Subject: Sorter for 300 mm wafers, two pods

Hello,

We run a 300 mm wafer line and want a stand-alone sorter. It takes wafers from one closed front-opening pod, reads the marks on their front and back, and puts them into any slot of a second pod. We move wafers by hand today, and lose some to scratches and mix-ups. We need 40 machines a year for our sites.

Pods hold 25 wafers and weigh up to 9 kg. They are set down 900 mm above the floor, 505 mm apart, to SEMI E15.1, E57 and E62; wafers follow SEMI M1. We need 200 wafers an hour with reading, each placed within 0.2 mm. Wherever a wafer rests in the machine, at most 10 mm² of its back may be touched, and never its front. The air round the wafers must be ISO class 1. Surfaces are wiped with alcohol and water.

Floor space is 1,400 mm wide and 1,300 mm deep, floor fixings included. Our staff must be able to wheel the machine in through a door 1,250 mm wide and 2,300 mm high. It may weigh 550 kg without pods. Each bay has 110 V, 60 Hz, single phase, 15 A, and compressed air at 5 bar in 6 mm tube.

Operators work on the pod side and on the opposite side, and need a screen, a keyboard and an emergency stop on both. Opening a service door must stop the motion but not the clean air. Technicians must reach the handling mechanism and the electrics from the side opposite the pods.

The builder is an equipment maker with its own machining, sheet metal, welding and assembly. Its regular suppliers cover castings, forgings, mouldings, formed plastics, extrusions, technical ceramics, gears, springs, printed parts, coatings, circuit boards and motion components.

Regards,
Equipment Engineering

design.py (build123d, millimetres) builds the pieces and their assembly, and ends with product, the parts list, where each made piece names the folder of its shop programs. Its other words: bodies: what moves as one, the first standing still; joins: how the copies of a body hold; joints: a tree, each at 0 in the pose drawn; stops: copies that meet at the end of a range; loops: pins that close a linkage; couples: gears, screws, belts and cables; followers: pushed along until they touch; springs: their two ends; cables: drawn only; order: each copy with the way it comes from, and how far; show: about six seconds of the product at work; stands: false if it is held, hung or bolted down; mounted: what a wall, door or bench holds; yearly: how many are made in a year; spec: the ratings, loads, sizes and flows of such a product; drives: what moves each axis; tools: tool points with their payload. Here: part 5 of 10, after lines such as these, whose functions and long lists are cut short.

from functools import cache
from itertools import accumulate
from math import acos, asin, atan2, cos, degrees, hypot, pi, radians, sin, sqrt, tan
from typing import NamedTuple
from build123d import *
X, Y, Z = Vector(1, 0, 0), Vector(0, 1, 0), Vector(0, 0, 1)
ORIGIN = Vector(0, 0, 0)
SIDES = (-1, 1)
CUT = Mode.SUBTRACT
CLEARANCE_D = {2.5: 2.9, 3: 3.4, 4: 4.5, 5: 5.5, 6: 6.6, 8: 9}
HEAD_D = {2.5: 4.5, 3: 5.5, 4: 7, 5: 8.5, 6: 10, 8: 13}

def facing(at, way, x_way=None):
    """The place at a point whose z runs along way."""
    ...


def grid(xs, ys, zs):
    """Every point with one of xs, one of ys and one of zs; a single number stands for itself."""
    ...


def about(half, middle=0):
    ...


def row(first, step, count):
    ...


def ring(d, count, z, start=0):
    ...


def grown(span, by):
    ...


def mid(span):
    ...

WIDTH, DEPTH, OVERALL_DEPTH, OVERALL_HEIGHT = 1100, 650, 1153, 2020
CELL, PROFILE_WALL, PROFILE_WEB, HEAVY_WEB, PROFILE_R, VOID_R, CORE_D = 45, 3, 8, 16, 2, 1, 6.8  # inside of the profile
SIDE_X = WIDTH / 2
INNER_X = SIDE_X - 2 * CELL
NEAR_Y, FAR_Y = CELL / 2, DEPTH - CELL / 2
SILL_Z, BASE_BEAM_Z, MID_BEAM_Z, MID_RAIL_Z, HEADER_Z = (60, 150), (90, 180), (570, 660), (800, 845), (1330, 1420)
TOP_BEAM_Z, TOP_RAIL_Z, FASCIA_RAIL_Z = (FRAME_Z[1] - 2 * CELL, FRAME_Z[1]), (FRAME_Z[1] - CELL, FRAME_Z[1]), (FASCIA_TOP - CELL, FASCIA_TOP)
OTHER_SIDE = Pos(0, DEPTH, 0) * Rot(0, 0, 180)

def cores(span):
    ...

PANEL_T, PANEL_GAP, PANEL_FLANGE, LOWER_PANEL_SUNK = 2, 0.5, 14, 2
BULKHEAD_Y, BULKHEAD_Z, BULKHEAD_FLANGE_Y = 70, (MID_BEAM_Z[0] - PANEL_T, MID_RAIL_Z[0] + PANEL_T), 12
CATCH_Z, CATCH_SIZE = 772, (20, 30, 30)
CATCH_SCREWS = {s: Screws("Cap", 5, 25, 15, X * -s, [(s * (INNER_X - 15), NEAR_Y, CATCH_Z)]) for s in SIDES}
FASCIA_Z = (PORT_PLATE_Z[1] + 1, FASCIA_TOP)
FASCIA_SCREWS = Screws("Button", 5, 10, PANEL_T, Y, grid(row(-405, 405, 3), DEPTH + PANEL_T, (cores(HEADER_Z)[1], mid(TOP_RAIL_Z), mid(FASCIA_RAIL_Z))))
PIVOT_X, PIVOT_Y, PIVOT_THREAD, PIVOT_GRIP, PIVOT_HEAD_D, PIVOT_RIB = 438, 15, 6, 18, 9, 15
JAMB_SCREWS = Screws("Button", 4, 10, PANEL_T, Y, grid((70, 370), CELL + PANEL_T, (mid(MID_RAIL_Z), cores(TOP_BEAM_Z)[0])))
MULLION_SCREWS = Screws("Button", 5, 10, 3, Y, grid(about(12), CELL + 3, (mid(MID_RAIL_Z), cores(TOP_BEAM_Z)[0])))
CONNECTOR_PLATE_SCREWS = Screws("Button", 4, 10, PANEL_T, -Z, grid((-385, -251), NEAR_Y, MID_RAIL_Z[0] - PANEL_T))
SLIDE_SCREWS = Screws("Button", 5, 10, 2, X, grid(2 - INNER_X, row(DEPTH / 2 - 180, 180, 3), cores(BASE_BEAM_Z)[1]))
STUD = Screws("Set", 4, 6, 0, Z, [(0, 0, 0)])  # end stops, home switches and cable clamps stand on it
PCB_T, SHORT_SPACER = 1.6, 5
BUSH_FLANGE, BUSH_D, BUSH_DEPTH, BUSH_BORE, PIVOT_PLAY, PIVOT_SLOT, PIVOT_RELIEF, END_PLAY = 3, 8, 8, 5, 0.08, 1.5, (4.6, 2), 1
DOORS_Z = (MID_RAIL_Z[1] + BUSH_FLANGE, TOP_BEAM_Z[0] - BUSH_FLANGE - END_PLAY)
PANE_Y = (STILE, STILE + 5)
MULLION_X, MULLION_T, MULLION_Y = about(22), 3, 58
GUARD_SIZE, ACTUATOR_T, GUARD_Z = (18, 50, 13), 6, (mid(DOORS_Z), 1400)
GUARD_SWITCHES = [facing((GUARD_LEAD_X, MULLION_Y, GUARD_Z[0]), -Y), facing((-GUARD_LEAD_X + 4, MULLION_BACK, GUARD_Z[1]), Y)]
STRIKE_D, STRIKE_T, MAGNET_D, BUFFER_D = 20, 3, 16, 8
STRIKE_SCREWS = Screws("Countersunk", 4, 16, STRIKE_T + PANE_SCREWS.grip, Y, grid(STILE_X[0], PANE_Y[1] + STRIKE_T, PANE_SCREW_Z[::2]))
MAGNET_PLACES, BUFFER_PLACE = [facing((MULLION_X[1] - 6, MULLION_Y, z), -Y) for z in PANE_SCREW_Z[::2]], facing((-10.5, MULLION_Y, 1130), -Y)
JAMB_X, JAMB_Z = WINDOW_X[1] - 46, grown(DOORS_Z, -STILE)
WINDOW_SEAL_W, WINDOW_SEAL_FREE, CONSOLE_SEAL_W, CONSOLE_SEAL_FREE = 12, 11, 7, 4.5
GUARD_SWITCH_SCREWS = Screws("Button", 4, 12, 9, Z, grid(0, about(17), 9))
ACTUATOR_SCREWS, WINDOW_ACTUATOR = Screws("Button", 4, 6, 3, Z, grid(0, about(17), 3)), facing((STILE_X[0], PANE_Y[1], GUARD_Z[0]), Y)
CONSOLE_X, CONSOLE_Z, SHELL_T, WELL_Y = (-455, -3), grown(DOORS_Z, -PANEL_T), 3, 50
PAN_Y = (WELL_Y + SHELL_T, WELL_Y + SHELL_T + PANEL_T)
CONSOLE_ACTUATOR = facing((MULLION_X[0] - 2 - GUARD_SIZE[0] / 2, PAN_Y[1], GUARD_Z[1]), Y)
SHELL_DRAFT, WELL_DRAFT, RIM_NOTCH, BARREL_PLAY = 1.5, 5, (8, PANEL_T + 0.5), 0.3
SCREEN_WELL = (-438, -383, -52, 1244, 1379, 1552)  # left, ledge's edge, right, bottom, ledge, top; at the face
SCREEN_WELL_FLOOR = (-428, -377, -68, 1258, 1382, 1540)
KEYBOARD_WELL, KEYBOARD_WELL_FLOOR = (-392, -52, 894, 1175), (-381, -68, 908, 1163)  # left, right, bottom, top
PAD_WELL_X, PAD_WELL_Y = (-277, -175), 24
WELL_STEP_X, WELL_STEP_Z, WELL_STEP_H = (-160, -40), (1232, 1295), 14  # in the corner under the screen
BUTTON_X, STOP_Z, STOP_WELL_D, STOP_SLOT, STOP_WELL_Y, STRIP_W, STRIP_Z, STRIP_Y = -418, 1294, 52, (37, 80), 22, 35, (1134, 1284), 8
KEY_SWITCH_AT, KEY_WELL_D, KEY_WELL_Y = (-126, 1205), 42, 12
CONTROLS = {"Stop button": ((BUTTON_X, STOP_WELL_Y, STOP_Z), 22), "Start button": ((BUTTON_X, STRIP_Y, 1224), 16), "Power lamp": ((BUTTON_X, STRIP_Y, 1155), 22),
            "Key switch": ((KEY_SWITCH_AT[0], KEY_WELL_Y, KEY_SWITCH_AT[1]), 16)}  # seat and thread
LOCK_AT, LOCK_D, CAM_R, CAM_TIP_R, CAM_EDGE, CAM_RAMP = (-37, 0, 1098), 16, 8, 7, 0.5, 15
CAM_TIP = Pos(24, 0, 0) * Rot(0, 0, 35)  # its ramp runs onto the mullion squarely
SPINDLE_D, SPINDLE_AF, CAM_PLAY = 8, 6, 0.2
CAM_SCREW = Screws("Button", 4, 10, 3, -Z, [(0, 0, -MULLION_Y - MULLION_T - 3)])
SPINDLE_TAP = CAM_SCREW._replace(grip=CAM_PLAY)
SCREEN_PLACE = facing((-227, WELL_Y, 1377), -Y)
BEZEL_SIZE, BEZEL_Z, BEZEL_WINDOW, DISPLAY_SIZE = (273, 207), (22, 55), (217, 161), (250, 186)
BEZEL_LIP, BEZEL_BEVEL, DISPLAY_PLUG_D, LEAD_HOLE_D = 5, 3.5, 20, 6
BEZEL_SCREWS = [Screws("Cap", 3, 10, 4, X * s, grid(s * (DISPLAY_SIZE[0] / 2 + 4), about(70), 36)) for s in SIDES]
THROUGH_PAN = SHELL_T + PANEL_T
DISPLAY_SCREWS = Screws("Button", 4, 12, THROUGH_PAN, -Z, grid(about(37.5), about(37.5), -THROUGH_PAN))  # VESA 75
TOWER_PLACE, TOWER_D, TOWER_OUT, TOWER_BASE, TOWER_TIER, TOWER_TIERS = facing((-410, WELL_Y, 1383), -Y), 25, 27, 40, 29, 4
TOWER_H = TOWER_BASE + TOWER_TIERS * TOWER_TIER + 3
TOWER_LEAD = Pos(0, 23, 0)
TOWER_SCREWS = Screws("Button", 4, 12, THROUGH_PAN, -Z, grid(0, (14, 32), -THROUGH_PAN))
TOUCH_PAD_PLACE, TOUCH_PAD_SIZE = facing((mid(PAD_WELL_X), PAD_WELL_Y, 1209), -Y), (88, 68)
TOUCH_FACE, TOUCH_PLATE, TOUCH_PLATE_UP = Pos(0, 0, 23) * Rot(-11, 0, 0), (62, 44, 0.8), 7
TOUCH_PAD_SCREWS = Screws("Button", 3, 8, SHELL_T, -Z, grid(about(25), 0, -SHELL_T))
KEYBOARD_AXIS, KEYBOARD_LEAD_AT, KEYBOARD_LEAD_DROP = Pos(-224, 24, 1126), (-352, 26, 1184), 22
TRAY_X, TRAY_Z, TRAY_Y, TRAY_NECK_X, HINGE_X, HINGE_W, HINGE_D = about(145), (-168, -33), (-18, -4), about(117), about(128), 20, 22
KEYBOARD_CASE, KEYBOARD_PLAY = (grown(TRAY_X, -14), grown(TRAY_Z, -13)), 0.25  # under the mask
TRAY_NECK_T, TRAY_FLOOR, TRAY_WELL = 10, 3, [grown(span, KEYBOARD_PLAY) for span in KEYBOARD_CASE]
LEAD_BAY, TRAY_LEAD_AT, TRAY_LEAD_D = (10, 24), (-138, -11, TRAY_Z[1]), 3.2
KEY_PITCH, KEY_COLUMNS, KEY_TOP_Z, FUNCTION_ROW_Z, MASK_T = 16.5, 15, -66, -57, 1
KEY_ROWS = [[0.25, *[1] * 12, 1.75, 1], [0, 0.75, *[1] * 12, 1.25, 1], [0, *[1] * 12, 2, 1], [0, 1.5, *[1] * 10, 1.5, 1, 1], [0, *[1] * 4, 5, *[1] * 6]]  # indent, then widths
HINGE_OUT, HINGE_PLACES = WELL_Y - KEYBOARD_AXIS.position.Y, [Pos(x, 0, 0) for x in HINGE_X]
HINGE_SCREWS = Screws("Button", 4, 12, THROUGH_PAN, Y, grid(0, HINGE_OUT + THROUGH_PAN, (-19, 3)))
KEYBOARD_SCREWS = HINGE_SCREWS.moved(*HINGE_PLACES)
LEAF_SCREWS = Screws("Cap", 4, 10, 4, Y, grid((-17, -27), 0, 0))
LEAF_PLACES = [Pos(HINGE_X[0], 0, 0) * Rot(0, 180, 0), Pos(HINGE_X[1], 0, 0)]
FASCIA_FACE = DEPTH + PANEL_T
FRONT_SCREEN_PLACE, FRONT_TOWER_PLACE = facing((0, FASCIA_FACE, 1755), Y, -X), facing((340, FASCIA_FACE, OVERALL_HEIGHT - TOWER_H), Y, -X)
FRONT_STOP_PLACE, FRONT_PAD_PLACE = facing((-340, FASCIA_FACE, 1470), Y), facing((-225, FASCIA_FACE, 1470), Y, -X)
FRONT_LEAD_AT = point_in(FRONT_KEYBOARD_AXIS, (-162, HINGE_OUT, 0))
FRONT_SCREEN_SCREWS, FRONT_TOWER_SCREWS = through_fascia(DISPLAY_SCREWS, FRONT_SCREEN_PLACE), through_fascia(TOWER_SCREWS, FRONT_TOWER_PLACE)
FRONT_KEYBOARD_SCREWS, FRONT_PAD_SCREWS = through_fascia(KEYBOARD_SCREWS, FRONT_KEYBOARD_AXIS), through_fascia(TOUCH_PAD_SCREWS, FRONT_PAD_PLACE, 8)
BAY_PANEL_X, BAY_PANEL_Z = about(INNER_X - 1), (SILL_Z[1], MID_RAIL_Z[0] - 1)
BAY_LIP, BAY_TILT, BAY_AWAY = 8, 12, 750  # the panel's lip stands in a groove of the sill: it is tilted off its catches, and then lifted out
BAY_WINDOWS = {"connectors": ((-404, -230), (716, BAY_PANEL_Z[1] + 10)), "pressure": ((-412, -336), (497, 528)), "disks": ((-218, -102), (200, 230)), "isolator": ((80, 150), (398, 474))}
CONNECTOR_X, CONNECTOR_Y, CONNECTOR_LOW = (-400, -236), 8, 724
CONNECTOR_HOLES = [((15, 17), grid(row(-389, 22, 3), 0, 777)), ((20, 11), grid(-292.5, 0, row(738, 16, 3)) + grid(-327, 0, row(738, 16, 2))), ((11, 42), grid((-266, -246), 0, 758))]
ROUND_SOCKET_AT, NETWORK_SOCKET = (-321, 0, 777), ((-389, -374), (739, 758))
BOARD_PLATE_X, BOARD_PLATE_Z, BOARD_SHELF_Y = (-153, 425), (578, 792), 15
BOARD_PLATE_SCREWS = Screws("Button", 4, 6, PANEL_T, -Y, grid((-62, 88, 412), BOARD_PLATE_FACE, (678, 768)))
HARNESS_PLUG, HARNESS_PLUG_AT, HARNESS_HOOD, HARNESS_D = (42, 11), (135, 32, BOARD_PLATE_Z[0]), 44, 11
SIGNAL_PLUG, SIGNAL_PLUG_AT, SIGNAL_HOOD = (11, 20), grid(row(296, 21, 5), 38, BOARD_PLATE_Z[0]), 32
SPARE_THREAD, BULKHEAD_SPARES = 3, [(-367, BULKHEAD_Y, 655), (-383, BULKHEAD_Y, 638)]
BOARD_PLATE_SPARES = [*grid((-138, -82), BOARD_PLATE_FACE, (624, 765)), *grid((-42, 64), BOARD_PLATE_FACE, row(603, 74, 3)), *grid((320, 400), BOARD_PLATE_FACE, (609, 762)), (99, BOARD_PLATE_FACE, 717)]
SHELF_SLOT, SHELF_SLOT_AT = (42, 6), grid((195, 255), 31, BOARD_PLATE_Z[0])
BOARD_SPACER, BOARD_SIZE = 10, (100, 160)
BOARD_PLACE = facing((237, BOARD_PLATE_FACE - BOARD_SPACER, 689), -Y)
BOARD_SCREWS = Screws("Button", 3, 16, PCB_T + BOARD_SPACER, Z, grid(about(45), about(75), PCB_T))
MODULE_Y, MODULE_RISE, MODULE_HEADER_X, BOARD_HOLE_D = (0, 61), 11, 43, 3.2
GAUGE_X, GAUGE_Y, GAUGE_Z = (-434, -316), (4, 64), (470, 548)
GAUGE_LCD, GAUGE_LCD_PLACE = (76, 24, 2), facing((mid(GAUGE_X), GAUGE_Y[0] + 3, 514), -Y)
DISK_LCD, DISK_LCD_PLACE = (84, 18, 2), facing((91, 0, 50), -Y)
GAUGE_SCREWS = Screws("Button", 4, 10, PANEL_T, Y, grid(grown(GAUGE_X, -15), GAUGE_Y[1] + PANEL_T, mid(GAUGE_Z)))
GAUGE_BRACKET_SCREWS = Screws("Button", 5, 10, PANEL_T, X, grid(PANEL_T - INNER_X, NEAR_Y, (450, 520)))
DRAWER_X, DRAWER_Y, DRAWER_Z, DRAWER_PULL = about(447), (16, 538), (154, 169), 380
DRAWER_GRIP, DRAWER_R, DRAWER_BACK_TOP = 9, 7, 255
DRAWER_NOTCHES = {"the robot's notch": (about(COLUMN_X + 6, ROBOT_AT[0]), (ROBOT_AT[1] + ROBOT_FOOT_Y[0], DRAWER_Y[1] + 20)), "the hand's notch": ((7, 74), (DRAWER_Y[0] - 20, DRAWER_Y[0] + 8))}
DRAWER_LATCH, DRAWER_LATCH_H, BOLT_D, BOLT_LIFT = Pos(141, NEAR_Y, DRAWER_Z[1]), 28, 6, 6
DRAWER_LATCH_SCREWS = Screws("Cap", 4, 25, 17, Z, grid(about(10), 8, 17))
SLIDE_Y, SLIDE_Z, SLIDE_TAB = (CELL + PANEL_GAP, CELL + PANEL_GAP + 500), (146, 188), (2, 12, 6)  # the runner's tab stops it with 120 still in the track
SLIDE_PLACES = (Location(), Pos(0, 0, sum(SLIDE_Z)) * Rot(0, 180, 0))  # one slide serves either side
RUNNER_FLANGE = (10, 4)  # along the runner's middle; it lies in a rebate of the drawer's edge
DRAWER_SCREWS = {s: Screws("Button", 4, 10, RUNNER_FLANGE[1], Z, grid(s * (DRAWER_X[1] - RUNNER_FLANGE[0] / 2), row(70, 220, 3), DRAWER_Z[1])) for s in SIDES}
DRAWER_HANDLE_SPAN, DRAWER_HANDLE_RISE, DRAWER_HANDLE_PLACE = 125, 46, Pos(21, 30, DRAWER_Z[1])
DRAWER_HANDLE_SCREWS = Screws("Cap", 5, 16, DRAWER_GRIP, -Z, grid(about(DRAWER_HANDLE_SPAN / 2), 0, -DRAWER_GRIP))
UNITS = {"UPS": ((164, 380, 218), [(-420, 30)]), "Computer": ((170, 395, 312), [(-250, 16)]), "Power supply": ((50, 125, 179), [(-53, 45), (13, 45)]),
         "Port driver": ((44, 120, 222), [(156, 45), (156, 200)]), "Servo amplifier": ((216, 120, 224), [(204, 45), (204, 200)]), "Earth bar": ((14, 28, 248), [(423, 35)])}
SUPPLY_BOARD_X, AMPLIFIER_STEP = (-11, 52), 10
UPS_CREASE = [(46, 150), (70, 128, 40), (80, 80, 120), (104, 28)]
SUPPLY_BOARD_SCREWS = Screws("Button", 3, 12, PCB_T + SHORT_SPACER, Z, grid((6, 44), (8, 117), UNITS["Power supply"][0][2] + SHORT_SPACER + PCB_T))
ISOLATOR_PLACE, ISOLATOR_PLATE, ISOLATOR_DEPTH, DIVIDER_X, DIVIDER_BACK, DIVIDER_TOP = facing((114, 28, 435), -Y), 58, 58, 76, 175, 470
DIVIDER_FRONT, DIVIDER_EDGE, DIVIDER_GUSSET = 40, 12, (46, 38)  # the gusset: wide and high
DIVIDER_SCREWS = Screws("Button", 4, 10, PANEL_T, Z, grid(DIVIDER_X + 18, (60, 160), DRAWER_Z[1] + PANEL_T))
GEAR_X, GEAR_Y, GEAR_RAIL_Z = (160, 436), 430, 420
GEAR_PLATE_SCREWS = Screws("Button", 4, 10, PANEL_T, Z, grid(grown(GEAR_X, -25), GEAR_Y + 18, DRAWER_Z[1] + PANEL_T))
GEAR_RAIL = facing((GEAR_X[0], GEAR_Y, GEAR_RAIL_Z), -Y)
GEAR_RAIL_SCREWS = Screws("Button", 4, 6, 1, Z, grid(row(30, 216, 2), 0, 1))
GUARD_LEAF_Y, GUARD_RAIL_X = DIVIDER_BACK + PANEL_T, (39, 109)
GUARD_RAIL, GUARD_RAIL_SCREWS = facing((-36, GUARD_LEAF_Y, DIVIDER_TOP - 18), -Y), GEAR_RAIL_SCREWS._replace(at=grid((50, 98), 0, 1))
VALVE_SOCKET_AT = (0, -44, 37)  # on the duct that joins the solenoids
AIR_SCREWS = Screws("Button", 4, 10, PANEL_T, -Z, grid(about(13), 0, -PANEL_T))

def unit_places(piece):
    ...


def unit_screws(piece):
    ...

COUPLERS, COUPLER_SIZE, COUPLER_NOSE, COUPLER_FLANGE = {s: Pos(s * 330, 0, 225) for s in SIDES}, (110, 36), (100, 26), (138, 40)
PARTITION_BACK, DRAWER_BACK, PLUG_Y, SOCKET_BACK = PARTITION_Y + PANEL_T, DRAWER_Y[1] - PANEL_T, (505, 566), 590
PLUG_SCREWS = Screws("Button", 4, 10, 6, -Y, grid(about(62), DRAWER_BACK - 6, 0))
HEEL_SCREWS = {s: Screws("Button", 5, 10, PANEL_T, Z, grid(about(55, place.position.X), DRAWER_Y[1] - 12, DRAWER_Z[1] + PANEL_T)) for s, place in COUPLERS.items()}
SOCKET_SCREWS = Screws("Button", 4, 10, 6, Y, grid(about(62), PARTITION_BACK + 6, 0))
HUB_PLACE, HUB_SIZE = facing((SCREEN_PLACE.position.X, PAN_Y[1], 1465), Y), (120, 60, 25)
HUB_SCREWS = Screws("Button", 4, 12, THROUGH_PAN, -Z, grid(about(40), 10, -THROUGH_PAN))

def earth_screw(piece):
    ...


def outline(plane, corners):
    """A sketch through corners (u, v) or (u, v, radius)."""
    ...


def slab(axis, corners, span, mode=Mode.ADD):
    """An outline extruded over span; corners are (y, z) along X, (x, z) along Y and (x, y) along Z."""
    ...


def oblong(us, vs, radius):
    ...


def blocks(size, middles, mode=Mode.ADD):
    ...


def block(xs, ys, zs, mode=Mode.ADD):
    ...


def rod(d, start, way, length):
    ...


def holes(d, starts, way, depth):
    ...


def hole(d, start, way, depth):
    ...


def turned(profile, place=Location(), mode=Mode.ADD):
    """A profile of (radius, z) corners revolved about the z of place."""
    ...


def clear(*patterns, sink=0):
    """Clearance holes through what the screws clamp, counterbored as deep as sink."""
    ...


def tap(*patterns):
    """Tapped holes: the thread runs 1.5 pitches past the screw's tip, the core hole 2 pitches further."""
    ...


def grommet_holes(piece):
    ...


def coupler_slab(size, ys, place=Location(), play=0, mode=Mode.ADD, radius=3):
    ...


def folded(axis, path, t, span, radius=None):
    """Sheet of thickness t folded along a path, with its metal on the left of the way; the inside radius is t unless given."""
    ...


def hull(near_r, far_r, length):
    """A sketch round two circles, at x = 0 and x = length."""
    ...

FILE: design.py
def make_mullion():
    screws = (mid(MID_RAIL_Z), cores(TOP_BEAM_Z)[0])
    ends, feet, back = grown(screws, 14), grown(screws, -12), grown(screws, CELL - MULLION_Y - 12)
    with BuildPart() as p:
        folded(X, [(CELL, ends[1]), (CELL, feet[1]), (MULLION_Y, back[1]), (MULLION_Y, back[0]), (CELL, feet[0]), (CELL, ends[0])], MULLION_T, MULLION_X)
        hole(LEAD_HOLE_D + 2, GUARD_SWITCHES[0].position, Y, MULLION_T)
        clear(MULLION_SCREWS)
        tap(GUARD_SWITCH_SCREWS.moved(GUARD_SWITCHES[0]), GUARD_SWITCH_SCREWS.moved(GUARD_SWITCHES[1]), STUD.moved(*MAGNET_PLACES))
    return p.part


def jamb_opening(ys):
    slab(Y, oblong((0, JAMB_X), JAMB_Z, 3), ys, CUT)


def make_window_jamb():
    """Three sides of a frame behind the window door's opening, which carries the seal."""
    left, ys = MULLION_X[1] + 2, (CELL, CELL + PANEL_T)
    with BuildPart() as p:
        slab(Y, oblong((left, INNER_X + 20), grown(DOORS_Z, 36), 3), ys)
        jamb_opening(ys)
        clear(JAMB_SCREWS)
    return p.part


def make_window_seal():
    """At its free thickness; the pane's rim squeezes it by a quarter."""
    ys = (CELL - WINDOW_SEAL_FREE, CELL)
    with BuildPart() as p:
        block((MULLION_X[1] + 4, JAMB_X + WINDOW_SEAL_W), ys, grown(JAMB_Z, WINDOW_SEAL_W))
        jamb_opening(ys)
    return p.part


def make_console_seal():
    """At its free thickness; the console's pan squeezes it by a third."""
    with BuildPart() as p:
        block((MULLION_X[0], MULLION_X[0] + CONSOLE_SEAL_W), (MULLION_Y - CONSOLE_SEAL_FREE, MULLION_Y), grown(DOORS_Z, -10))
    return p.part


def make_guard_block(thickness, screws):
    """The case of a guard switch, or of its actuator."""
    with BuildPart() as p:
        slab(Z, oblong(about(GUARD_SIZE[0] / 2), about(GUARD_SIZE[1] / 2), 3), (0, thickness))
        clear(screws, sink=thickness)
    return p.part


def make_door_magnet():
    with BuildPart() as p:
        rod(MAGNET_D, ORIGIN, Z, MULLION_Y - PANE_Y[1] - STRIKE_T)
        rod(STUD.d, ORIGIN, -Z, STUD.length)
    return p.part


def make_strike_disc():
    """About the face that the magnet holds."""
    with BuildPart() as p:
        rod(STRIKE_D, ORIGIN, -Z, STRIKE_T)
        clear(STRIKE_SCREWS._replace(out=Z, at=[ORIGIN]))
    return p.part


def make_door_buffer():
    """The console's pan shuts on it, which limits the squeeze of its seal."""
    with BuildPart() as p:
        rod(BUFFER_D, ORIGIN, Z, MULLION_Y - PAN_Y[1])
    return p.part


# ======== Console ========

def screen_outline(left, edge, right, bottom, ledge, top, wall):
    r = 8 + wall
    return [(edge, bottom, r), (right, bottom, r), (right, top, r), (left, top, r), (left, ledge, r), (edge, ledge, 8 - wall)]


def keyboard_outline(left, right, bottom, top, wall):
    return oblong((left, right), (bottom, top), 8 + wall)


def deep_well(shape, face, floor, wall, step=None):
    """The room of a well whose sides slope from their places at the face to those at the floor, larger by wall all round."""
    slopes = [atan2(abs(a - b), WELL_Y) for a, b in zip(face, floor)]
    growth = [wall * (1 - sin(slope)) / cos(slope) * (1 if a > b else -1) for slope, a, b in zip(slopes, face, floor)]
    with BuildPart() as p:
        loft([outline(Plane.XZ.offset(-y - wall), shape(*[v + by for v, by in zip(sides, growth)], wall)) for y, sides in ((0, face), (WELL_Y, floor))], ruled=True)
        if step:
            add(step, mode=CUT)
        fillet(p.faces().sort_by(Axis.Y)[-1].edges(), 6.5 if wall else 4)
    return p.part


def small_well(at, depth, wall, across, high=None):
    """The room of a drafted well that is round, or oblong if it has a height; larger by wall all round."""
    with BuildPart() as p:
        with BuildSketch(Plane((at[0], 0, at[1]), X, Y)):
            if high:
                RectangleRounded(across + 2 * wall, high + 2 * wall, 6 + wall)
            else:
                Circle(across / 2 + wall)
        extrude(amount=depth + wall, taper=WELL_DRAFT)
        fillet(p.faces().sort_by(Axis.Y)[-1].edges(), 3.5 if wall else 1)
    return p.part


def well_step(wall):
    """It stands on the floor of the screen's well; smaller by wall all round."""
    with BuildPart() as p:
        with BuildSketch(Plane((mid(WELL_STEP_X), WELL_Y + wall, mid(WELL_STEP_Z)), X, -Y)):
            RectangleRounded(*[high - low - 2 * wall for low, high in (WELL_STEP_X, WELL_STEP_Z)], 9 - wall)
        extrude(amount=WELL_STEP_H, taper=WELL_DRAFT)
        fillet(p.faces().sort_by(Axis.Y)[0].edges(), 5 - wall)
    return p.part


def console_form(wall):
    """The solid under the console's face (wall 0), or under its back (wall: the sheet's thickness)."""
    with BuildPart() as p:
        with BuildSketch(Plane((mid(CONSOLE_X), PAN_Y[0], mid(CONSOLE_Z)), X, -Y)):
            RectangleRounded(CONSOLE_X[1] - CONSOLE_X[0] - 2 * wall, CONSOLE_Z[1] - CONSOLE_Z[0] - 2 * wall, 9 - wall)
        extrude(amount=PAN_Y[0] - wall, taper=SHELL_DRAFT)
        fillet(p.faces().sort_by(Axis.Y)[0].edges(), 5 - wall)
        add(deep_well(screen_outline, SCREEN_WELL, SCREEN_WELL_FLOOR, wall, well_step(wall)), mode=CUT)
        add(deep_well(keyboard_outline, KEYBOARD_WELL, KEYBOARD_WELL_FLOOR, wall), mode=CUT)
        fillet([e for rim in p.faces().sort_by(Axis.Y)[0].inner_wires() for e in rim.edges()], 4 - wall)
        between = (KEYBOARD_WELL_FLOOR[3] - 10, SCREEN_WELL_FLOOR[3] + 10)
        (left, right), floor, lean = grown(PAD_WELL_X, wall), PAD_WELL_Y + wall, (PAD_WELL_Y + wall) * tan(radians(WELL_DRAFT))
        slab(Z, [(left, 0), (right, 0), (right - lean, floor, 3 + wall), (left + lean, floor, 3 + wall)], between, CUT)
        add(small_well((BUTTON_X, mid(STRIP_Z)), STRIP_Y, wall, STRIP_W, STRIP_Z[1] - STRIP_Z[0]), mode=CUT)
        add(small_well((BUTTON_X, STOP_Z), STOP_WELL_Y, wall, *STOP_SLOT), mode=CUT)
        add(small_well((BUTTON_X, STOP_Z), STOP_WELL_Y, wall, STOP_WELL_D), mode=CUT)
        add(small_well(KEY_SWITCH_AT, KEY_WELL_Y, wall, KEY_WELL_D), mode=CUT)
    return p.part


def console_screws():
    return [DISPLAY_SCREWS.moved(SCREEN_PLACE), TOWER_SCREWS.moved(TOWER_PLACE), HUB_SCREWS.moved(HUB_PLACE), KEYBOARD_SCREWS.moved(KEYBOARD_AXIS)]


def console_holes():
    """What passes through both the shell and its pan."""
    clear(*console_screws())
    for z, way in zip(DOORS_Z, (Z, -Z)):
        hole(BUSH_D, (-PIVOT_X, PIVOT_Y, z), way, BUSH_DEPTH)
    hole(LOCK_D + BARREL_PLAY, LOCK_AT, Y, PAN_Y[1])
    hole(DISPLAY_PLUG_D, SCREEN_PLACE.position, Y, THROUGH_PAN)
    hole(LEAD_HOLE_D, (TOWER_PLACE * TOWER_LEAD).position, Y, THROUGH_PAN)


def make_console_shell():
    with BuildPart() as p:
        add(console_form(0))
        add(console_form(SHELL_T), mode=CUT)
        for z in CONSOLE_Z:
            block(CONSOLE_X, (PAN_Y[0] - RIM_NOTCH[1], PAN_Y[1]), about(RIM_NOTCH[0], z), CUT)
        for at, d in CONTROLS.values():
            hole(d + BARREL_PLAY, at, Y, SHELL_T)
        clear(TOUCH_PAD_SCREWS.moved(TOUCH_PAD_PLACE))
        hole(LEAD_HOLE_D, TOUCH_PAD_PLACE.position, Y, SHELL_T)
        hole(LEAD_HOLE_D, KEYBOARD_LEAD_AT, -Z, KEYBOARD_LEAD_DROP)
        console_holes()
    return p.part


def make_console_pan():
    with BuildPart() as p:
        folded(X, [(6, DOORS_Z[0]), (PAN_Y[1], DOORS_Z[0]), (PAN_Y[1], DOORS_Z[1]), (6, DOORS_Z[1])], PANEL_T, grown(CONSOLE_X, -3))
        console_holes()
        grommet_holes("Console pan")
        tap(earth_screw("Console pan"), ACTUATOR_SCREWS.moved(CONSOLE_ACTUATOR))
    return p.part


def make_display():
    with BuildPart() as p:
        block(about(50), about(50), (0, BEZEL_Z[0] + 2))
        slab(Z, oblong(*[about(v / 2) for v in DISPLAY_SIZE], 7), (BEZEL_Z[0] + 2, BEZEL_Z[1] - BEZEL_LIP))
        tap(DISPLAY_SCREWS.deep(), *BEZEL_SCREWS)
    return p.part


def make_screen_bezel():
    with BuildPart() as p:
        slab(Z, oblong(*[about(v / 2) for v in BEZEL_SIZE], 2), BEZEL_Z)
        slab(Z, oblong(*[about(v / 2) for v in BEZEL_WINDOW], 3.5), BEZEL_Z, CUT)
        chamfer(p.faces().sort_by(Axis.Z)[-1].inner_wires()[0].edges(), BEZEL_BEVEL)
        slab(Z, oblong(about(DISPLAY_SIZE[0] / 2 + 0.03), about(DISPLAY_SIZE[1] / 2 + 0.5), 6.5), (BEZEL_Z[0], BEZEL_Z[1] - BEZEL_LIP), CUT)
        clear(*BEZEL_SCREWS, sink=10)
    return p.part


def make_lamp_tower():
    r = TOWER_D / 2
    tiers = [c for z in row(TOWER_BASE, TOWER_TIER, TOWER_TIERS) for c in ((r, z), (r - 1, z), (r - 1, z + 1.5), (r, z + 1.5), (r, z + 8), (r - 1, z + 8), (r - 1, z + 9.5), (r, z + 9.5))]
    with BuildPart() as p:
        turned([(0, 0), (r, 0), *tiers, (r, TOWER_H, 6), (0, TOWER_H)], facing((0, 0, TOWER_OUT), Y))
        block(about(7), (7, TOWER_BASE - 1), (0, TOWER_OUT))
        tap(TOWER_SCREWS.deep())
    return p.part


def panel_control(d, behind, head):
    """A barrel of thread d through the panel at z = 0, and a head of (radius, z) corners in front."""
    turned([(0, -behind), (d / 2, -behind), (d / 2, 0), *head])


def make_stop_button():
    with BuildPart() as p:
        panel_control(22, 28, [(14.5, 0), (14.5, 7), (11, 7), (11, 11), (19.5, 11), (19.5, 21, 4), (0, 22)])
    return p.part


def make_stop_backing():
    inset = 3.5
    with BuildPart() as p:
        rod(STOP_WELL_D - 2 * inset, ORIGIN, Z, 1)
        slab(Z, oblong(*[about(v / 2 - inset) for v in STOP_SLOT], 3), (0, 1))
        hole(22 + BARREL_PLAY, ORIGIN, Z, 1)
    return p.part


def make_start_button():
    with BuildPart() as p:
        panel_control(16, 30, [(10, 0), (10, 6), (7.5, 6), (7.5, 9, 1), (0, 9)])
    return p.part


def make_power_lamp():
    with BuildPart() as p:
        panel_control(22, 36, [(15, 0), (15, 6, 1.5), (11, 6), (11, 9, 2), (0, 10)])
    return p.part


def make_key_switch():
    with BuildPart() as p:
        panel_control(16, 30, [(12, 0), (12, 5, 2), (7.5, 5), (7.5, 8), (0, 8)])
        block(about(4), about(1), (2, 8), CUT)
    return p.part


def make_lock_barrel():
    with BuildPart() as p:
        panel_control(LOCK_D, PAN_Y[1], [(9, 0), (9, 1.2), (0, 1.2)])
        hole(12.06, (0, 0, 1.2), -Z, 6.25)
        hole(8.06, ORIGIN, -Z, PAN_Y[1])
    return p.part


def spindle_end(play, length, mode=Mode.ADD):
    """The two flats by which the spindle turns its cam."""
    with BuildSketch(Plane.XY.offset(-MULLION_Y - MULLION_T)) as end:
        Circle((SPINDLE_D + play) / 2)
        Rectangle(SPINDLE_AF + play, 2 * SPINDLE_D, mode=Mode.INTERSECT)
    extrude(end.sketch, -length, mode=mode)


def make_lock_spindle():
    with BuildPart() as p:
        rod(12, (0, 0, 1), -Z, 6)
        rod(SPINDLE_D, ORIGIN, -Z, MULLION_Y + MULLION_T)
        spindle_end(0, CAM_SCREW.grip - CAM_PLAY)
        holes(3, ring(7.5, 2, 1, 70), -Z, 3)
        tap(SPINDLE_TAP)
    return p.part


def make_lock_cam():
    """The ramp on its tip draws the door onto its seal."""
    low, t = CAM_SCREW.at[0][2], CAM_SCREW.grip
    with BuildPart() as p:
        extrude(Pos(0, 0, low) * hull(CAM_R, CAM_TIP_R, CAM_TIP.position.X), t)
        extrude(CAM_TIP * outline(Plane.YZ, [(-CAM_R, low + CAM_EDGE), ((t - CAM_EDGE) / tan(radians(CAM_RAMP)) - CAM_R, low + t), (-CAM_R, low + t)]), 40, both=True, mode=CUT)
        spindle_end(CAM_PLAY, t, CUT)
    return p.part


def make_glass(w, h, t):
    with BuildPart() as p:
        block(about(w / 2), about(h / 2), (0, t))
    return p.part


def make_touch_pad():
    """A wedge, so that its face leans back; the sensing plate is sunk, and three buttons lie under it."""
    (w, h), face = TOUCH_PAD_SIZE, Plane(TOUCH_FACE)
    with BuildPart() as p:
        slab(Z, oblong(about(w / 2), about(h / 2), 7), (0, 34))
        split(bisect_by=face, keep=Keep.BOTTOM)
        with BuildSketch(face):
            with Locations((0, TOUCH_PLATE_UP)):
                Rectangle(*TOUCH_PLATE[:2])
            with Locations((0, -20)):
                Rectangle(w, 0.8)
            with Locations((-7, -28), (7, -28)):
                Rectangle(0.8, 16)
        extrude(amount=-1.5, mode=CUT)
        tap(TOUCH_PAD_SCREWS.deep())
    return p.part


def key_field():
    half = KEY_COLUMNS * KEY_PITCH / 2
    return about(half), (KEY_TOP_Z - len(KEY_ROWS) * KEY_PITCH, KEY_TOP_Z)


def function_keys(y):
    return grid(row(key_field()[0][0] + KEY_PITCH / 2, KEY_PITCH, KEY_COLUMNS), y, FUNCTION_ROW_Z)


def make_keyboard_tray():
    x, neck, (low, high) = TRAY_X[1], TRAY_NECK_X[1], TRAY_Z
    side = [(x, low, 3), (x, high, 3), (neck, high, 4), (neck, 7, 2), (neck - 8, 7, 2), (neck - 12, 5, 4), (neck - 22, 5, 2), (neck - 24, -4, 4), (33, -4, 4), (27, 1, 4)]
    left, top, (bay_w, bay_h) = TRAY_WELL[0][0], TRAY_WELL[1][1], LEAD_BAY
    lead_bay = [(left - bay_w, top, 4), (left - bay_w, top - bay_h, 4), (left, top - bay_h, 3)]
    with BuildPart() as p:
        slab(Y, side + [(-c[0], *c[1:]) for c in side[::-1]], TRAY_Y)
        block(TRAY_X, (TRAY_Y[0], TRAY_Y[1] - TRAY_NECK_T), (high, 10), CUT)
        slab(Y, oblong(grown(TRAY_X, -2.5), grown(TRAY_Z, -2.5), 3.5), (TRAY_Y[0], TRAY_Y[0] + MASK_T), CUT)
        slab(Y, oblong(*TRAY_WELL, 5)[:3] + lead_bay, (TRAY_Y[0], TRAY_Y[1] - TRAY_FLOOR), CUT)
        hole(TRAY_LEAD_D, TRAY_LEAD_AT, -Z, bay_h)
        tap(LEAF_SCREWS.moved(*LEAF_PLACES))
    return p.part


def make_keyboard():
    with BuildPart() as p:
        slab(Y, oblong(*KEYBOARD_CASE, 5), (TRAY_Y[0] + MASK_T, TRAY_Y[1] - TRAY_FLOOR))
        blocks((11, 3, 8), function_keys(TRAY_Y[0]))
        with BuildSketch(Plane.XZ.offset(-TRAY_Y[0] - MASK_T)):
            for k, (indent, *widths) in enumerate(KEY_ROWS):
                for n, w in enumerate(widths):
                    with Locations((key_field()[0][0] + (indent + sum(widths[:n]) + w / 2) * KEY_PITCH, KEY_TOP_Z - (k + 0.5) * KEY_PITCH)):
                        Rectangle(w * KEY_PITCH - 1.6, KEY_PITCH - 1.6)
        extrude(amount=4)
    return p.part


def make_keyboard_mask():
    with BuildPart() as p:
        slab(Y, oblong(grown(TRAY_X, -2.7), grown(TRAY_Z, -2.7), 3.5), (TRAY_Y[0], TRAY_Y[0] + MASK_T))
        block(key_field()[0], TRAY_Y, key_field()[1], CUT)
        blocks((12, 4, 9), function_keys(TRAY_Y[0]), CUT)
    return p.part


def make_hinge_barrel():
    with BuildPart() as p:
        rod(HINGE_D, (-HINGE_W / 2, 0, 0), X, HINGE_W)
        slab(X, [(0, -9), (HINGE_OUT / 2, -9), (HINGE_OUT / 2, -27, 4), (HINGE_OUT, -27), (HINGE_OUT, 10), (0, 10)], about(HINGE_W / 2))
        hole(8, (-HINGE_W / 2, 0, 0), X, HINGE_W)
        tap(HINGE_SCREWS.deep())
    return p.part


def make_hinge_leaf():
    with BuildPart() as p:
        rod(8, (HINGE_W / 2, 0, 0), -X, HINGE_W + 1)
        block((-32, -HINGE_W / 2 - 0.05), (TRAY_Y[1], 4), about(4.8))
        clear(LEAF_SCREWS, sink=4)
    return p.part


def make_fascia():
    with BuildPart() as p:
        block(about(SIDE_X - 2), (DEPTH, FASCIA_FACE), FASCIA_Z)
        hole(22.3, FRONT_STOP_PLACE.position, -Y, PANEL_T)
        hole(DISPLAY_PLUG_D, FRONT_SCREEN_PLACE.position, -Y, PANEL_T)
        holes(LEAD_HOLE_D, [(FRONT_TOWER_PLACE * TOWER_LEAD).position, FRONT_PAD_PLACE.position, FRONT_LEAD_AT], -Y, PANEL_T)
        clear(FASCIA_SCREWS, FRONT_SCREEN_SCREWS, FRONT_TOWER_SCREWS, FRONT_KEYBOARD_SCREWS, FRONT_PAD_SCREWS)
    return p.part


# ======== Electrical bay ========

def make_bay_panel():
    low, high = BAY_PANEL_Z
    with BuildPart() as p:
        folded(X, [(PANEL_FLANGE, high), (0, high), (0, low), (PANEL_FLANGE - PANEL_T, low), (PANEL_FLANGE - PANEL_T, low - BAY_LIP)], PANEL_T, BAY_PANEL_X)
        for xs, zs in BAY_WINDOWS.values():
            slab(Y, oblong(xs, zs, 3), (0, PANEL_FLANGE), CUT)
        block(about(11, DRAWER_LATCH.position.X), (0, PANEL_FLANGE), (low - BAY_LIP, low + 2 * PANEL_T + PANEL_GAP), CUT)  # passes the drawer's bolt
    return p.part


def make_panel_catch():
    """About its screw, from the face that it is screwed to."""
    w, depth, h = CATCH_SIZE
    with BuildPart() as p:
        block((PANEL_T - NEAR_Y, PANEL_T - NEAR_Y + depth), about(h / 2), (0, w))
        hole(6, (PANEL_T - NEAR_Y, 0, w / 2), X, 3)
        hole(CLEARANCE_D[5], ORIGIN, Z, w)
        hole(HEAD_D[5] + 1, (0, 0, CATCH_SCREWS[1].grip - PANEL_T), Z, w)
    return p.part


def make_connector_plate():
    top = MID_RAIL_Z[0]
    with BuildPart() as p:
        folded(X, [(CELL - 10, top), (CONNECTOR_Y, top), (CONNECTOR_Y, CONNECTOR_LOW)], PANEL_T, CONNECTOR_X)
        for (w, h), middles in CONNECTOR_HOLES:
            blocks((w, 30, h), middles, CUT)
        hole(17, ROUND_SOCKET_AT, Y, 15)
        block(NETWORK_SOCKET[0], (0, 15), NETWORK_SOCKET[1], CUT)
        clear(CONNECTOR_PLATE_SCREWS)
    return p.part


def make_network_socket():
    xs, zs = NETWORK_SOCKET
    with BuildPart() as p:
        block(xs, (CONNECTOR_Y, 38), zs)
        block(grown(xs, 2), (CONNECTOR_Y - 4, CONNECTOR_Y), grown(zs, 2))
        slab(X, [(CONNECTOR_Y + PANEL_T, zs[1]), (CONNECTOR_Y + 8, zs[1]), (CONNECTOR_Y + PANEL_T, zs[1] + 0.5)], grown(xs, -4))
        block(grown(xs, -1.5), (0, 20), grown(zs, -1.5), CUT)
    return p.part


def make_sub_d_socket(size, at):
    """It snaps into its cut-out from the front."""
    xs, zs = about(size[0] / 2, at[0]), about(size[1] / 2, at[2])
    with BuildPart() as p:
        block(xs, (CONNECTOR_Y, 24), zs)
        slab(Y, oblong(grown(xs, 1), grown(zs, 1), 2), (CONNECTOR_Y - 4, CONNECTOR_Y))
        slab(X, [(CONNECTOR_Y + PANEL_T, zs[1]), (CONNECTOR_Y + 8, zs[1]), (CONNECTOR_Y + PANEL_T, zs[1] + 0.5)], about(3, at[0]))
        slab(Y, oblong(grown(xs, -1.5), grown(zs, -1.5), 2), (0, 16), CUT)
    return p.part


def make_board_plate():
    low, high = BOARD_PLATE_Z
    with BuildPart() as p:
        folded(X, [(BOARD_SHELF_Y, low), (BULKHEAD_Y, low), (BULKHEAD_Y, high)], PANEL_T, BOARD_PLATE_X)
        blocks((7, 12, 6), grid(row(-132, 14, 15), (28, 48), low), CUT)
        blocks((*SIGNAL_PLUG, 6), SIGNAL_PLUG_AT, CUT)
        blocks((*HARNESS_PLUG, 6), [HARNESS_PLUG_AT], CUT)
        blocks((*SHELF_SLOT, 6), SHELF_SLOT_AT, CUT)
        holes(SPARE_THREAD, BOARD_PLATE_SPARES, Y, PANEL_T)  # tapped for the boards of options
        clear(BOARD_PLATE_SCREWS)
        tap(BOARD_SCREWS.moved(BOARD_PLACE), earth_screw("Board plate"))
    return p.part

def make_shelf_plug(size, hood):
    """A socket that snaps into the shelf from below, with its plug's hood."""
    x, y = size[0] / 2, size[1] / 2
    with BuildPart() as p:
        slab(Y, [(-x - 3, 0), (-x - 3, -0.6 * hood, 2), (-5, -hood), (5, -hood), (x + 3, -0.6 * hood, 2), (x + 3, 0)], about(y + 2))
        block(about(x), about(y), (0, 9))
        for s in SIDES:
            slab(X, [(s * y, PANEL_T), (s * (y + 0.5), PANEL_T), (s * y, 8)], about(3))
    return p.part


def make_interface_board():
    with BuildPart() as p:
        block(*[about(v / 2) for v in BOARD_SIZE], (0, PCB_T))
        holes(BOARD_HOLE_D, BOARD_SCREWS.at, -Z, PCB_T)
    return p.part


def make_processor_module():
    top = PCB_T + MODULE_RISE + PCB_T
    with BuildPart() as p:
        block(about(48), MODULE_Y, (top - PCB_T, top))
        blocks((5, 52, MODULE_RISE), grid(about(MODULE_HEADER_X), mid(MODULE_Y), PCB_T + MODULE_RISE / 2))
        for size, middle in (((28, 28, 3), (8, 42)), ((12, 12, 2), (-22, 36)), ((20, 10, 2), (-22, 12)), ((20, 10, 2), (10, 18)), ((32, 5, 6), (10, 6)), ((5, 22, 6), (-38, 32))):
            blocks(size, [(*middle, top + size[2] / 2)])
    return p.part


def make_gauge_bracket():
    back = GAUGE_Y[1] + PANEL_T
    with BuildPart() as p:
        folded(Z, [(GAUGE_X[1], back), (-INNER_X, back), (-INNER_X, BULKHEAD_FLANGE_Y)], PANEL_T, (434, GAUGE_Z[1] - 6))
        clear(GAUGE_SCREWS, GAUGE_BRACKET_SCREWS)
    return p.part


def make_pressure_gauge():
    with BuildPart() as p:
        slab(Y, oblong(GAUGE_X, GAUGE_Z, 6), GAUGE_Y)
        block(grown(GAUGE_X, -14), about(0.6, GAUGE_Y[0]), grown(GAUGE_Z, -11), CUT)
        blocks((GAUGE_LCD[0], 6, GAUGE_LCD[1]), [GAUGE_LCD_PLACE.position - Y * 3], CUT)
        holes(7, grid(grown(GAUGE_X, -7), GAUGE_Y[0], grown(GAUGE_Z, -7)), Y, 4)
        tap(GAUGE_SCREWS)
    return p.part


def slide_section(play):
    x, (low, high) = 5 - INNER_X - play, grown(SLIDE_Z, play - 6)
    return [(x, low), (x + 4, low + 3), (DRAWER_X[0], low + 3), (DRAWER_X[0], high - 3), (x + 4, high - 3), (x, high)]


def slide_tab(start, play, mode=Mode.ADD):
    x = slide_section(0)[0][0]
    block((x - SLIDE_TAB[0] - play, x), (start - SLIDE_TAB[1], SLIDE_Y[1]), about(SLIDE_TAB[2] / 2 + play, mid(SLIDE_Z)), mode)


def make_slide_track():
    with BuildPart() as p:
        block((-INNER_X, DRAWER_X[0] - 3), SLIDE_Y, SLIDE_Z)
        slab(Y, slide_section(0.04), SLIDE_Y, CUT)
        slide_tab(SLIDE_Y[1] - DRAWER_PULL, PANEL_GAP, CUT)
        clear(SLIDE_SCREWS, SLIDE_SCREWS.moved(SLIDE_PLACES[1] * OTHER_SIDE), sink=10)  # a row of holes for each side
    return p.part


def make_slide_runner():
    with BuildPart() as p:
        slab(Y, slide_section(0), SLIDE_Y)
        slide_tab(SLIDE_Y[1], 0)
        block((DRAWER_X[0], DRAWER_X[0] + RUNNER_FLANGE[0]), SLIDE_Y, about(RUNNER_FLANGE[1] / 2, mid(SLIDE_Z)))
        clear(DRAWER_SCREWS[-1])
    return p.part


def under_drawer():
    return [DRAWER_HANDLE_SCREWS.moved(DRAWER_HANDLE_PLACE), *[unit_screws(piece).moved(*unit_places(piece)) for piece in UNITS]]


def into_drawer():
    return [*DRAWER_SCREWS.values(), *HEEL_SCREWS.values(), GEAR_PLATE_SCREWS, DIVIDER_SCREWS, DRAWER_LATCH_SCREWS.moved(DRAWER_LATCH), earth_screw("Drawer")]


def make_drawer():
    """A thick plate that spans between the slides, cut round the robot's foot."""
    (width, t), top = RUNNER_FLANGE, DRAWER_Z[1]
    with BuildPart() as p:
        block(grown(DRAWER_X, -PANEL_GAP), DRAWER_Y, DRAWER_Z)
        for xs, ys in DRAWER_NOTCHES.values():
            slab(Z, oblong(xs, ys, DRAWER_R), DRAWER_Z, CUT)
        for x in DRAWER_X:
            block(about(width + PANEL_GAP, x), DRAWER_Y, (top - t, top), CUT)
        hole(CLEARANCE_D[BOLT_D], DRAWER_LATCH.position, -Z, top - DRAWER_Z[0])
        clear(*under_drawer(), sink=top - DRAWER_Z[0] - DRAWER_GRIP)
        tap(*into_drawer())
    return p.part


def make_drawer_latch():
    """The bolt's finger tab runs in a window of the case, whose ends stop it."""
    with BuildPart() as p:
        slab(Z, oblong(about(16), (-6, 16), 2), (0, DRAWER_LATCH_H))
        hole(BOLT_D + 0.06, ORIGIN, Z, DRAWER_LATCH_H - 2)
        block(about(4.05), (-6, 0), (2, 5 + BOLT_LIFT), CUT)
        clear(DRAWER_LATCH_SCREWS, sink=DRAWER_LATCH_H)
    return p.part


def make_drawer_bolt():
    tip = SILL_Z[1] - DRAWER_Z[1] - BOLT_LIFT + 1.5
    with BuildPart() as p:
        turned([(0, tip), (BOLT_D / 2 - 1, tip), (BOLT_D / 2, tip + 1), (BOLT_D / 2, 14), (0, 14)])
        block(about(4), (-10, 0), (2, 5))
        slab(X, [(-7, 2), (-7, 5), (-14, 5, 2), (-14, -3), (-12, -3), (-12, 2)], about(9))
    return p.part


def make_ups():
    w, d, h = UNITS["UPS"][0]
    plan = [(0, 14, 6), (w / 2, -3, 300), (w, 14, 6), (w, d, 6), (0, d, 6)]
    with BuildPart() as p:
        slab(Z, plan, (0, h))
        fillet(p.faces().sort_by(Axis.Z)[-1].edges(), 4)
        slab(Y, UPS_CREASE + [(x + 2, *rest) for x, *rest in UPS_CREASE[::-1]], (-3, 14), CUT)
        slab(Z, [(x, min(y + 0.6, d), r) for x, y, r in plan], (0, h - 4))  # the crease's floor
        holes(4, grid(row(44, 13.5, 5), 0, h - 24), Y, 9)
        hole(12, (120, 0, h - 22), Y, 8)
        block((22, 58), (-3, 8), (11, 25), CUT)  # seat of the badge
        tap(unit_screws("UPS"))
    return p.part


def make_computer():
    w, d, h = UNITS["Computer"][0]
    trays, controls = about(26, DISK_LCD_PLACE.position.Z), 134
    with BuildPart() as p:
        slab(Y, oblong((0, w), (0, h), 2), (0, d))
        block((20, w - 20), (-3, 0), (168, 298))
        blocks((3.5, 4, 21), grid(row(29, 8, 15), -3, row(187, 30, 4)), CUT)
        blocks((5, 4, 5), grid(about(40, w / 2), 0, 166))  # the filter cover's hinges
        block((12, w - 12), (-3, 0), (7, 95))
        blocks((0.8, 2, 26), grid(about(51, w / 2), 0, 108), CUT)  # seams of the spare bay's cover
        block(about(51, w / 2), (0, 1), about(0.4, 121), CUT)
        block((0, w), about(0.4, 22), (h - 1, h), CUT)  # seam of the front
        blocks((DISK_LCD[0], 6, DISK_LCD[1]), [DISK_LCD_PLACE.position - Y * 3], CUT)
        block(about(0.4, 37), (-3, -2), (7, 95), CUT)  # seam between the trays and their locks
        for z in trays:
            blocks((88, 6, 4), [(93, -3, z + 9)])  # the tray's bail, on two ears
            blocks((5, 6, 18), grid(about(41.5, 93), -3, z))
            blocks((3, 4, 3), grid(row(58, 7, 11), -3, (z - 5, z + 2)), CUT)
            hole(12, (25, -3, z), Y, 2)
        holes(3, grid(31, -3, about(4, DISK_LCD_PLACE.position.Z)), Y, 1)
        blocks((21, 6, 15), [(21, 0, controls + 1)], CUT)
        blocks((13, 10, 6), grid(58, 0, about(4, controls)), CUT)
        with BuildSketch(Plane.XZ):
            with Locations((92, controls), (124, controls), (146, controls)):
                SlotOverall(28, 11, rotation=45)
        extrude(amount=2)
        tap(unit_screws("Computer"))
    return p.part


def make_power_supply():
    w, d, h = UNITS["Power supply"][0]
    with BuildPart() as p:
        block((0, w), (0, d), (0, h))
        block((0, w), (0, 15), (0, 20), CUT)
        blocks((3, 4, 20), grid(row(18, 6, 5), 0, row(59, 25, 5)), CUT)
        hole(7, (8, 0, 54), Y, 2)
        tap(unit_screws("Power supply"), SUPPLY_BOARD_SCREWS)
    return p.part


def make_supply_board():
    with BuildPart() as p:
        block(SUPPLY_BOARD_X, (0, UNITS["Power supply"][0][1]), (0, PCB_T))
        holes(BOARD_HOLE_D, [(x, y, 0) for x, y, _ in SUPPLY_BOARD_SCREWS.at], Z, PCB_T)
    return p.part


def make_port_driver():
    w, d, h = UNITS["Port driver"][0]
    with BuildPart() as p:
        block((10, w), (0, d), (15, h))
        block((0, w), (12, d), (0, h - 6))
        blocks((10, 12, 34), grid(5, 8, row(51, 62, 3)))
        tap(unit_screws("Port driver"))
    return p.part


def make_servo_amplifier():
    w, d, h = UNITS["Servo amplifier"][0]
    with BuildPart() as p:
        block((0, w), (0, d), (0, h))
        block((0, w), (0, 20), (0, 23), CUT)
        blocks((5, 40, h), grid(row(6, 8, 15), 0, h / 2), CUT)
        block((56.5, 67.5), (2, 20), (23, h))  # the rib between its two heat sinks, with their screws' heads
        for z in (30, h - 12):
            rod(8, (62, 0, z), Y, 2)
        block((126, w), (0, d), (h - AMPLIFIER_STEP, h), CUT)
        blocks((3.5, 14, 6), grid(row(142, 6, 11), (22, 44), h - AMPLIFIER_STEP), CUT)
        blocks((3.5, 6, 12), grid(row(142, 6, 11), 0, (h - 48, h - 28)), CUT)
        tap(unit_screws("Servo amplifier"))
    return p.part


def make_earth_bar():
    w, d, h = UNITS["Earth bar"][0]
    with BuildPart() as p:
        block((0, w), (0, d), (0, h))
        holes(5, grid(0, d / 2, row(60, 18, 10)), X, w)
        tap(unit_screws("Earth bar"))
    return p.part


def make_divider():
    front, low, bend = ISOLATOR_PLACE.position.Y, DRAWER_Z[1], 2 * PANEL_T + 1
    edge, toe, head = DIVIDER_X + DIVIDER_EDGE, DIVIDER_X + DIVIDER_GUSSET[0], DIVIDER_TOP - 70
    with BuildPart() as p:
        folded(Z, [(DIVIDER_X, DIVIDER_BACK), (DIVIDER_X, DIVIDER_FRONT), (toe, DIVIDER_FRONT)], PANEL_T, (low + bend, head - bend))
        slab(Y, [(edge, head), (edge, low + DIVIDER_GUSSET[1]), (toe, low + bend + PANEL_T), (toe, head)], (DIVIDER_FRONT, DIVIDER_FRONT + PANEL_T), CUT)
        folded(Y, [(DIVIDER_X, DIVIDER_TOP), (DIVIDER_X, low), (DIVIDER_X + 30, low)], PANEL_T, (DIVIDER_FRONT + bend, DIVIDER_BACK))
        folded(Z, [(0, GUARD_LEAF_Y), (DIVIDER_X, GUARD_LEAF_Y), (DIVIDER_X, front), (DIVIDER_X + 72, front)], PANEL_T, (head, DIVIDER_TOP))
        hole(22.3, ISOLATOR_PLACE.position, Y, PANEL_T)
        clear(DIVIDER_SCREWS)
        tap(GUARD_RAIL_SCREWS.moved(GUARD_RAIL))
    return p.part


def make_isolator():
    with BuildPart() as p:
        slab(Z, oblong(about(ISOLATOR_PLATE / 2), about(ISOLATOR_PLATE / 2), 3), (0, 6))
        rod(22, ORIGIN, -Z, 16)
        hole(8, (0, 0, 6), -Z, 16)
    return p.part


def make_isolator_contacts():
    with BuildPart() as p:
        block(about(22), about(26), (-PANEL_T - ISOLATOR_DEPTH, -PANEL_T))
        hole(22, ORIGIN, -Z, 19)
    return p.part


def make_isolator_knob():
    with BuildPart() as p:
        rod(8, (0, 0, -9.9), Z, 16)
        rod(44, (0, 0, 6.05), Z, 6)
        slab(Z, oblong(about(21), about(5), 3), (12, 24))
    return p.part


def make_gear_plate():
    """Its foot is folded up again to carry the right coupler's plug."""
    with BuildPart() as p:
        folded(X, [(GEAR_Y, GEAR_RAIL_Z + 60), (GEAR_Y, DRAWER_Z[1]), (DRAWER_Y[1], DRAWER_Z[1]), (DRAWER_Y[1], DRAWER_BACK_TOP)], PANEL_T, GEAR_X)
        coupler_slab(COUPLER_SIZE, (GEAR_Y, GEAR_Y + PANEL_T), COUPLERS[1], 14, CUT)
        plug_seat(COUPLERS[1])
        clear(GEAR_PLATE_SCREWS, HEEL_SCREWS[1])
        tap(GEAR_RAIL_SCREWS.moved(GEAR_RAIL))
    return p.part


def make_gear_rail(span=(0, GEAR_X[1] - GEAR_X[0]), screws=GEAR_RAIL_SCREWS):
    """EN 60715, 35 x 7.5."""
    side = [(13.5, 0), (13.5, 6.5), (17.5, 6.5), (17.5, 7.5), (12.5, 7.5), (12.5, 1)]
    with BuildPart() as p:
        slab(X, side + [(-y, z) for y, z in side[::-1]], span)
        clear(screws)
    return p.part


def make_rail_device(w, h, depth):
    with BuildPart() as p:
        block((0, w), about(h / 2), (4, 0.7 * depth))
        block((0, w), about(22.5), (4, depth))
        block((0, w), about(17.5), (6.5, 7.5), CUT)
        block((0, w), about(17), (4, 6.5), CUT)
        holes(4, grid(row(w / (2 * (w // 9)), w / (w // 9), int(w // 9)), about(h / 2 - 3), 0.7 * depth), -Z, 6)
    return p.part


def make_air_set():
    with BuildPart() as p:
        block(about(20), about(18), (0, 44))
        turned([(0, -85), (15, -85, 6), (15, 0), (14, 0), (14, 62, 3), (0, 62)], facing((0, 0, 26), Y))
        rod(28, (0, 0, 44), Z, 12)
        tap(AIR_SCREWS)
    return p.part


def make_valve_block():
    level = VALVE_SOCKET_AT[2]
    with BuildPart() as p:
        block(about(45), about(25), (0, 22))
        blocks((10, 75, 30), grid(row(-36, 12, 7), 8, level))  # six valves, and the one that vents them
        block(about(42), (-36, -28), about(9, level))
        rod(12, VALVE_SOCKET_AT, Y, 10)
        tap(AIR_SCREWS)
    return p.part


# ======== Ways of the wiring ========

def make_drawer_plug():
    with BuildPart() as p:
        coupler_slab(COUPLER_SIZE, (PLUG_Y[0], DRAWER_BACK))
        coupler_slab(COUPLER_FLANGE, (DRAWER_BACK - PLUG_SCREWS.grip, DRAWER_BACK))
        coupler_slab(COUPLER_NOSE, PLUG_Y)
        chamfer(p.faces().sort_by(Axis.Y)[-1].edges(), 2)
        clear(PLUG_SCREWS)
    return p.part


def make_drawer_socket():
    with BuildPart() as p:
        coupler_slab(COUPLER_SIZE, (PARTITION_BACK, SOCKET_BACK))
        coupler_slab(COUPLER_FLANGE, (PARTITION_BACK, PARTITION_BACK + SOCKET_SCREWS.grip))
        coupler_slab(COUPLER_NOSE, PLUG_Y, play=0.3, mode=CUT)
        clear(SOCKET_SCREWS)
    return p.part
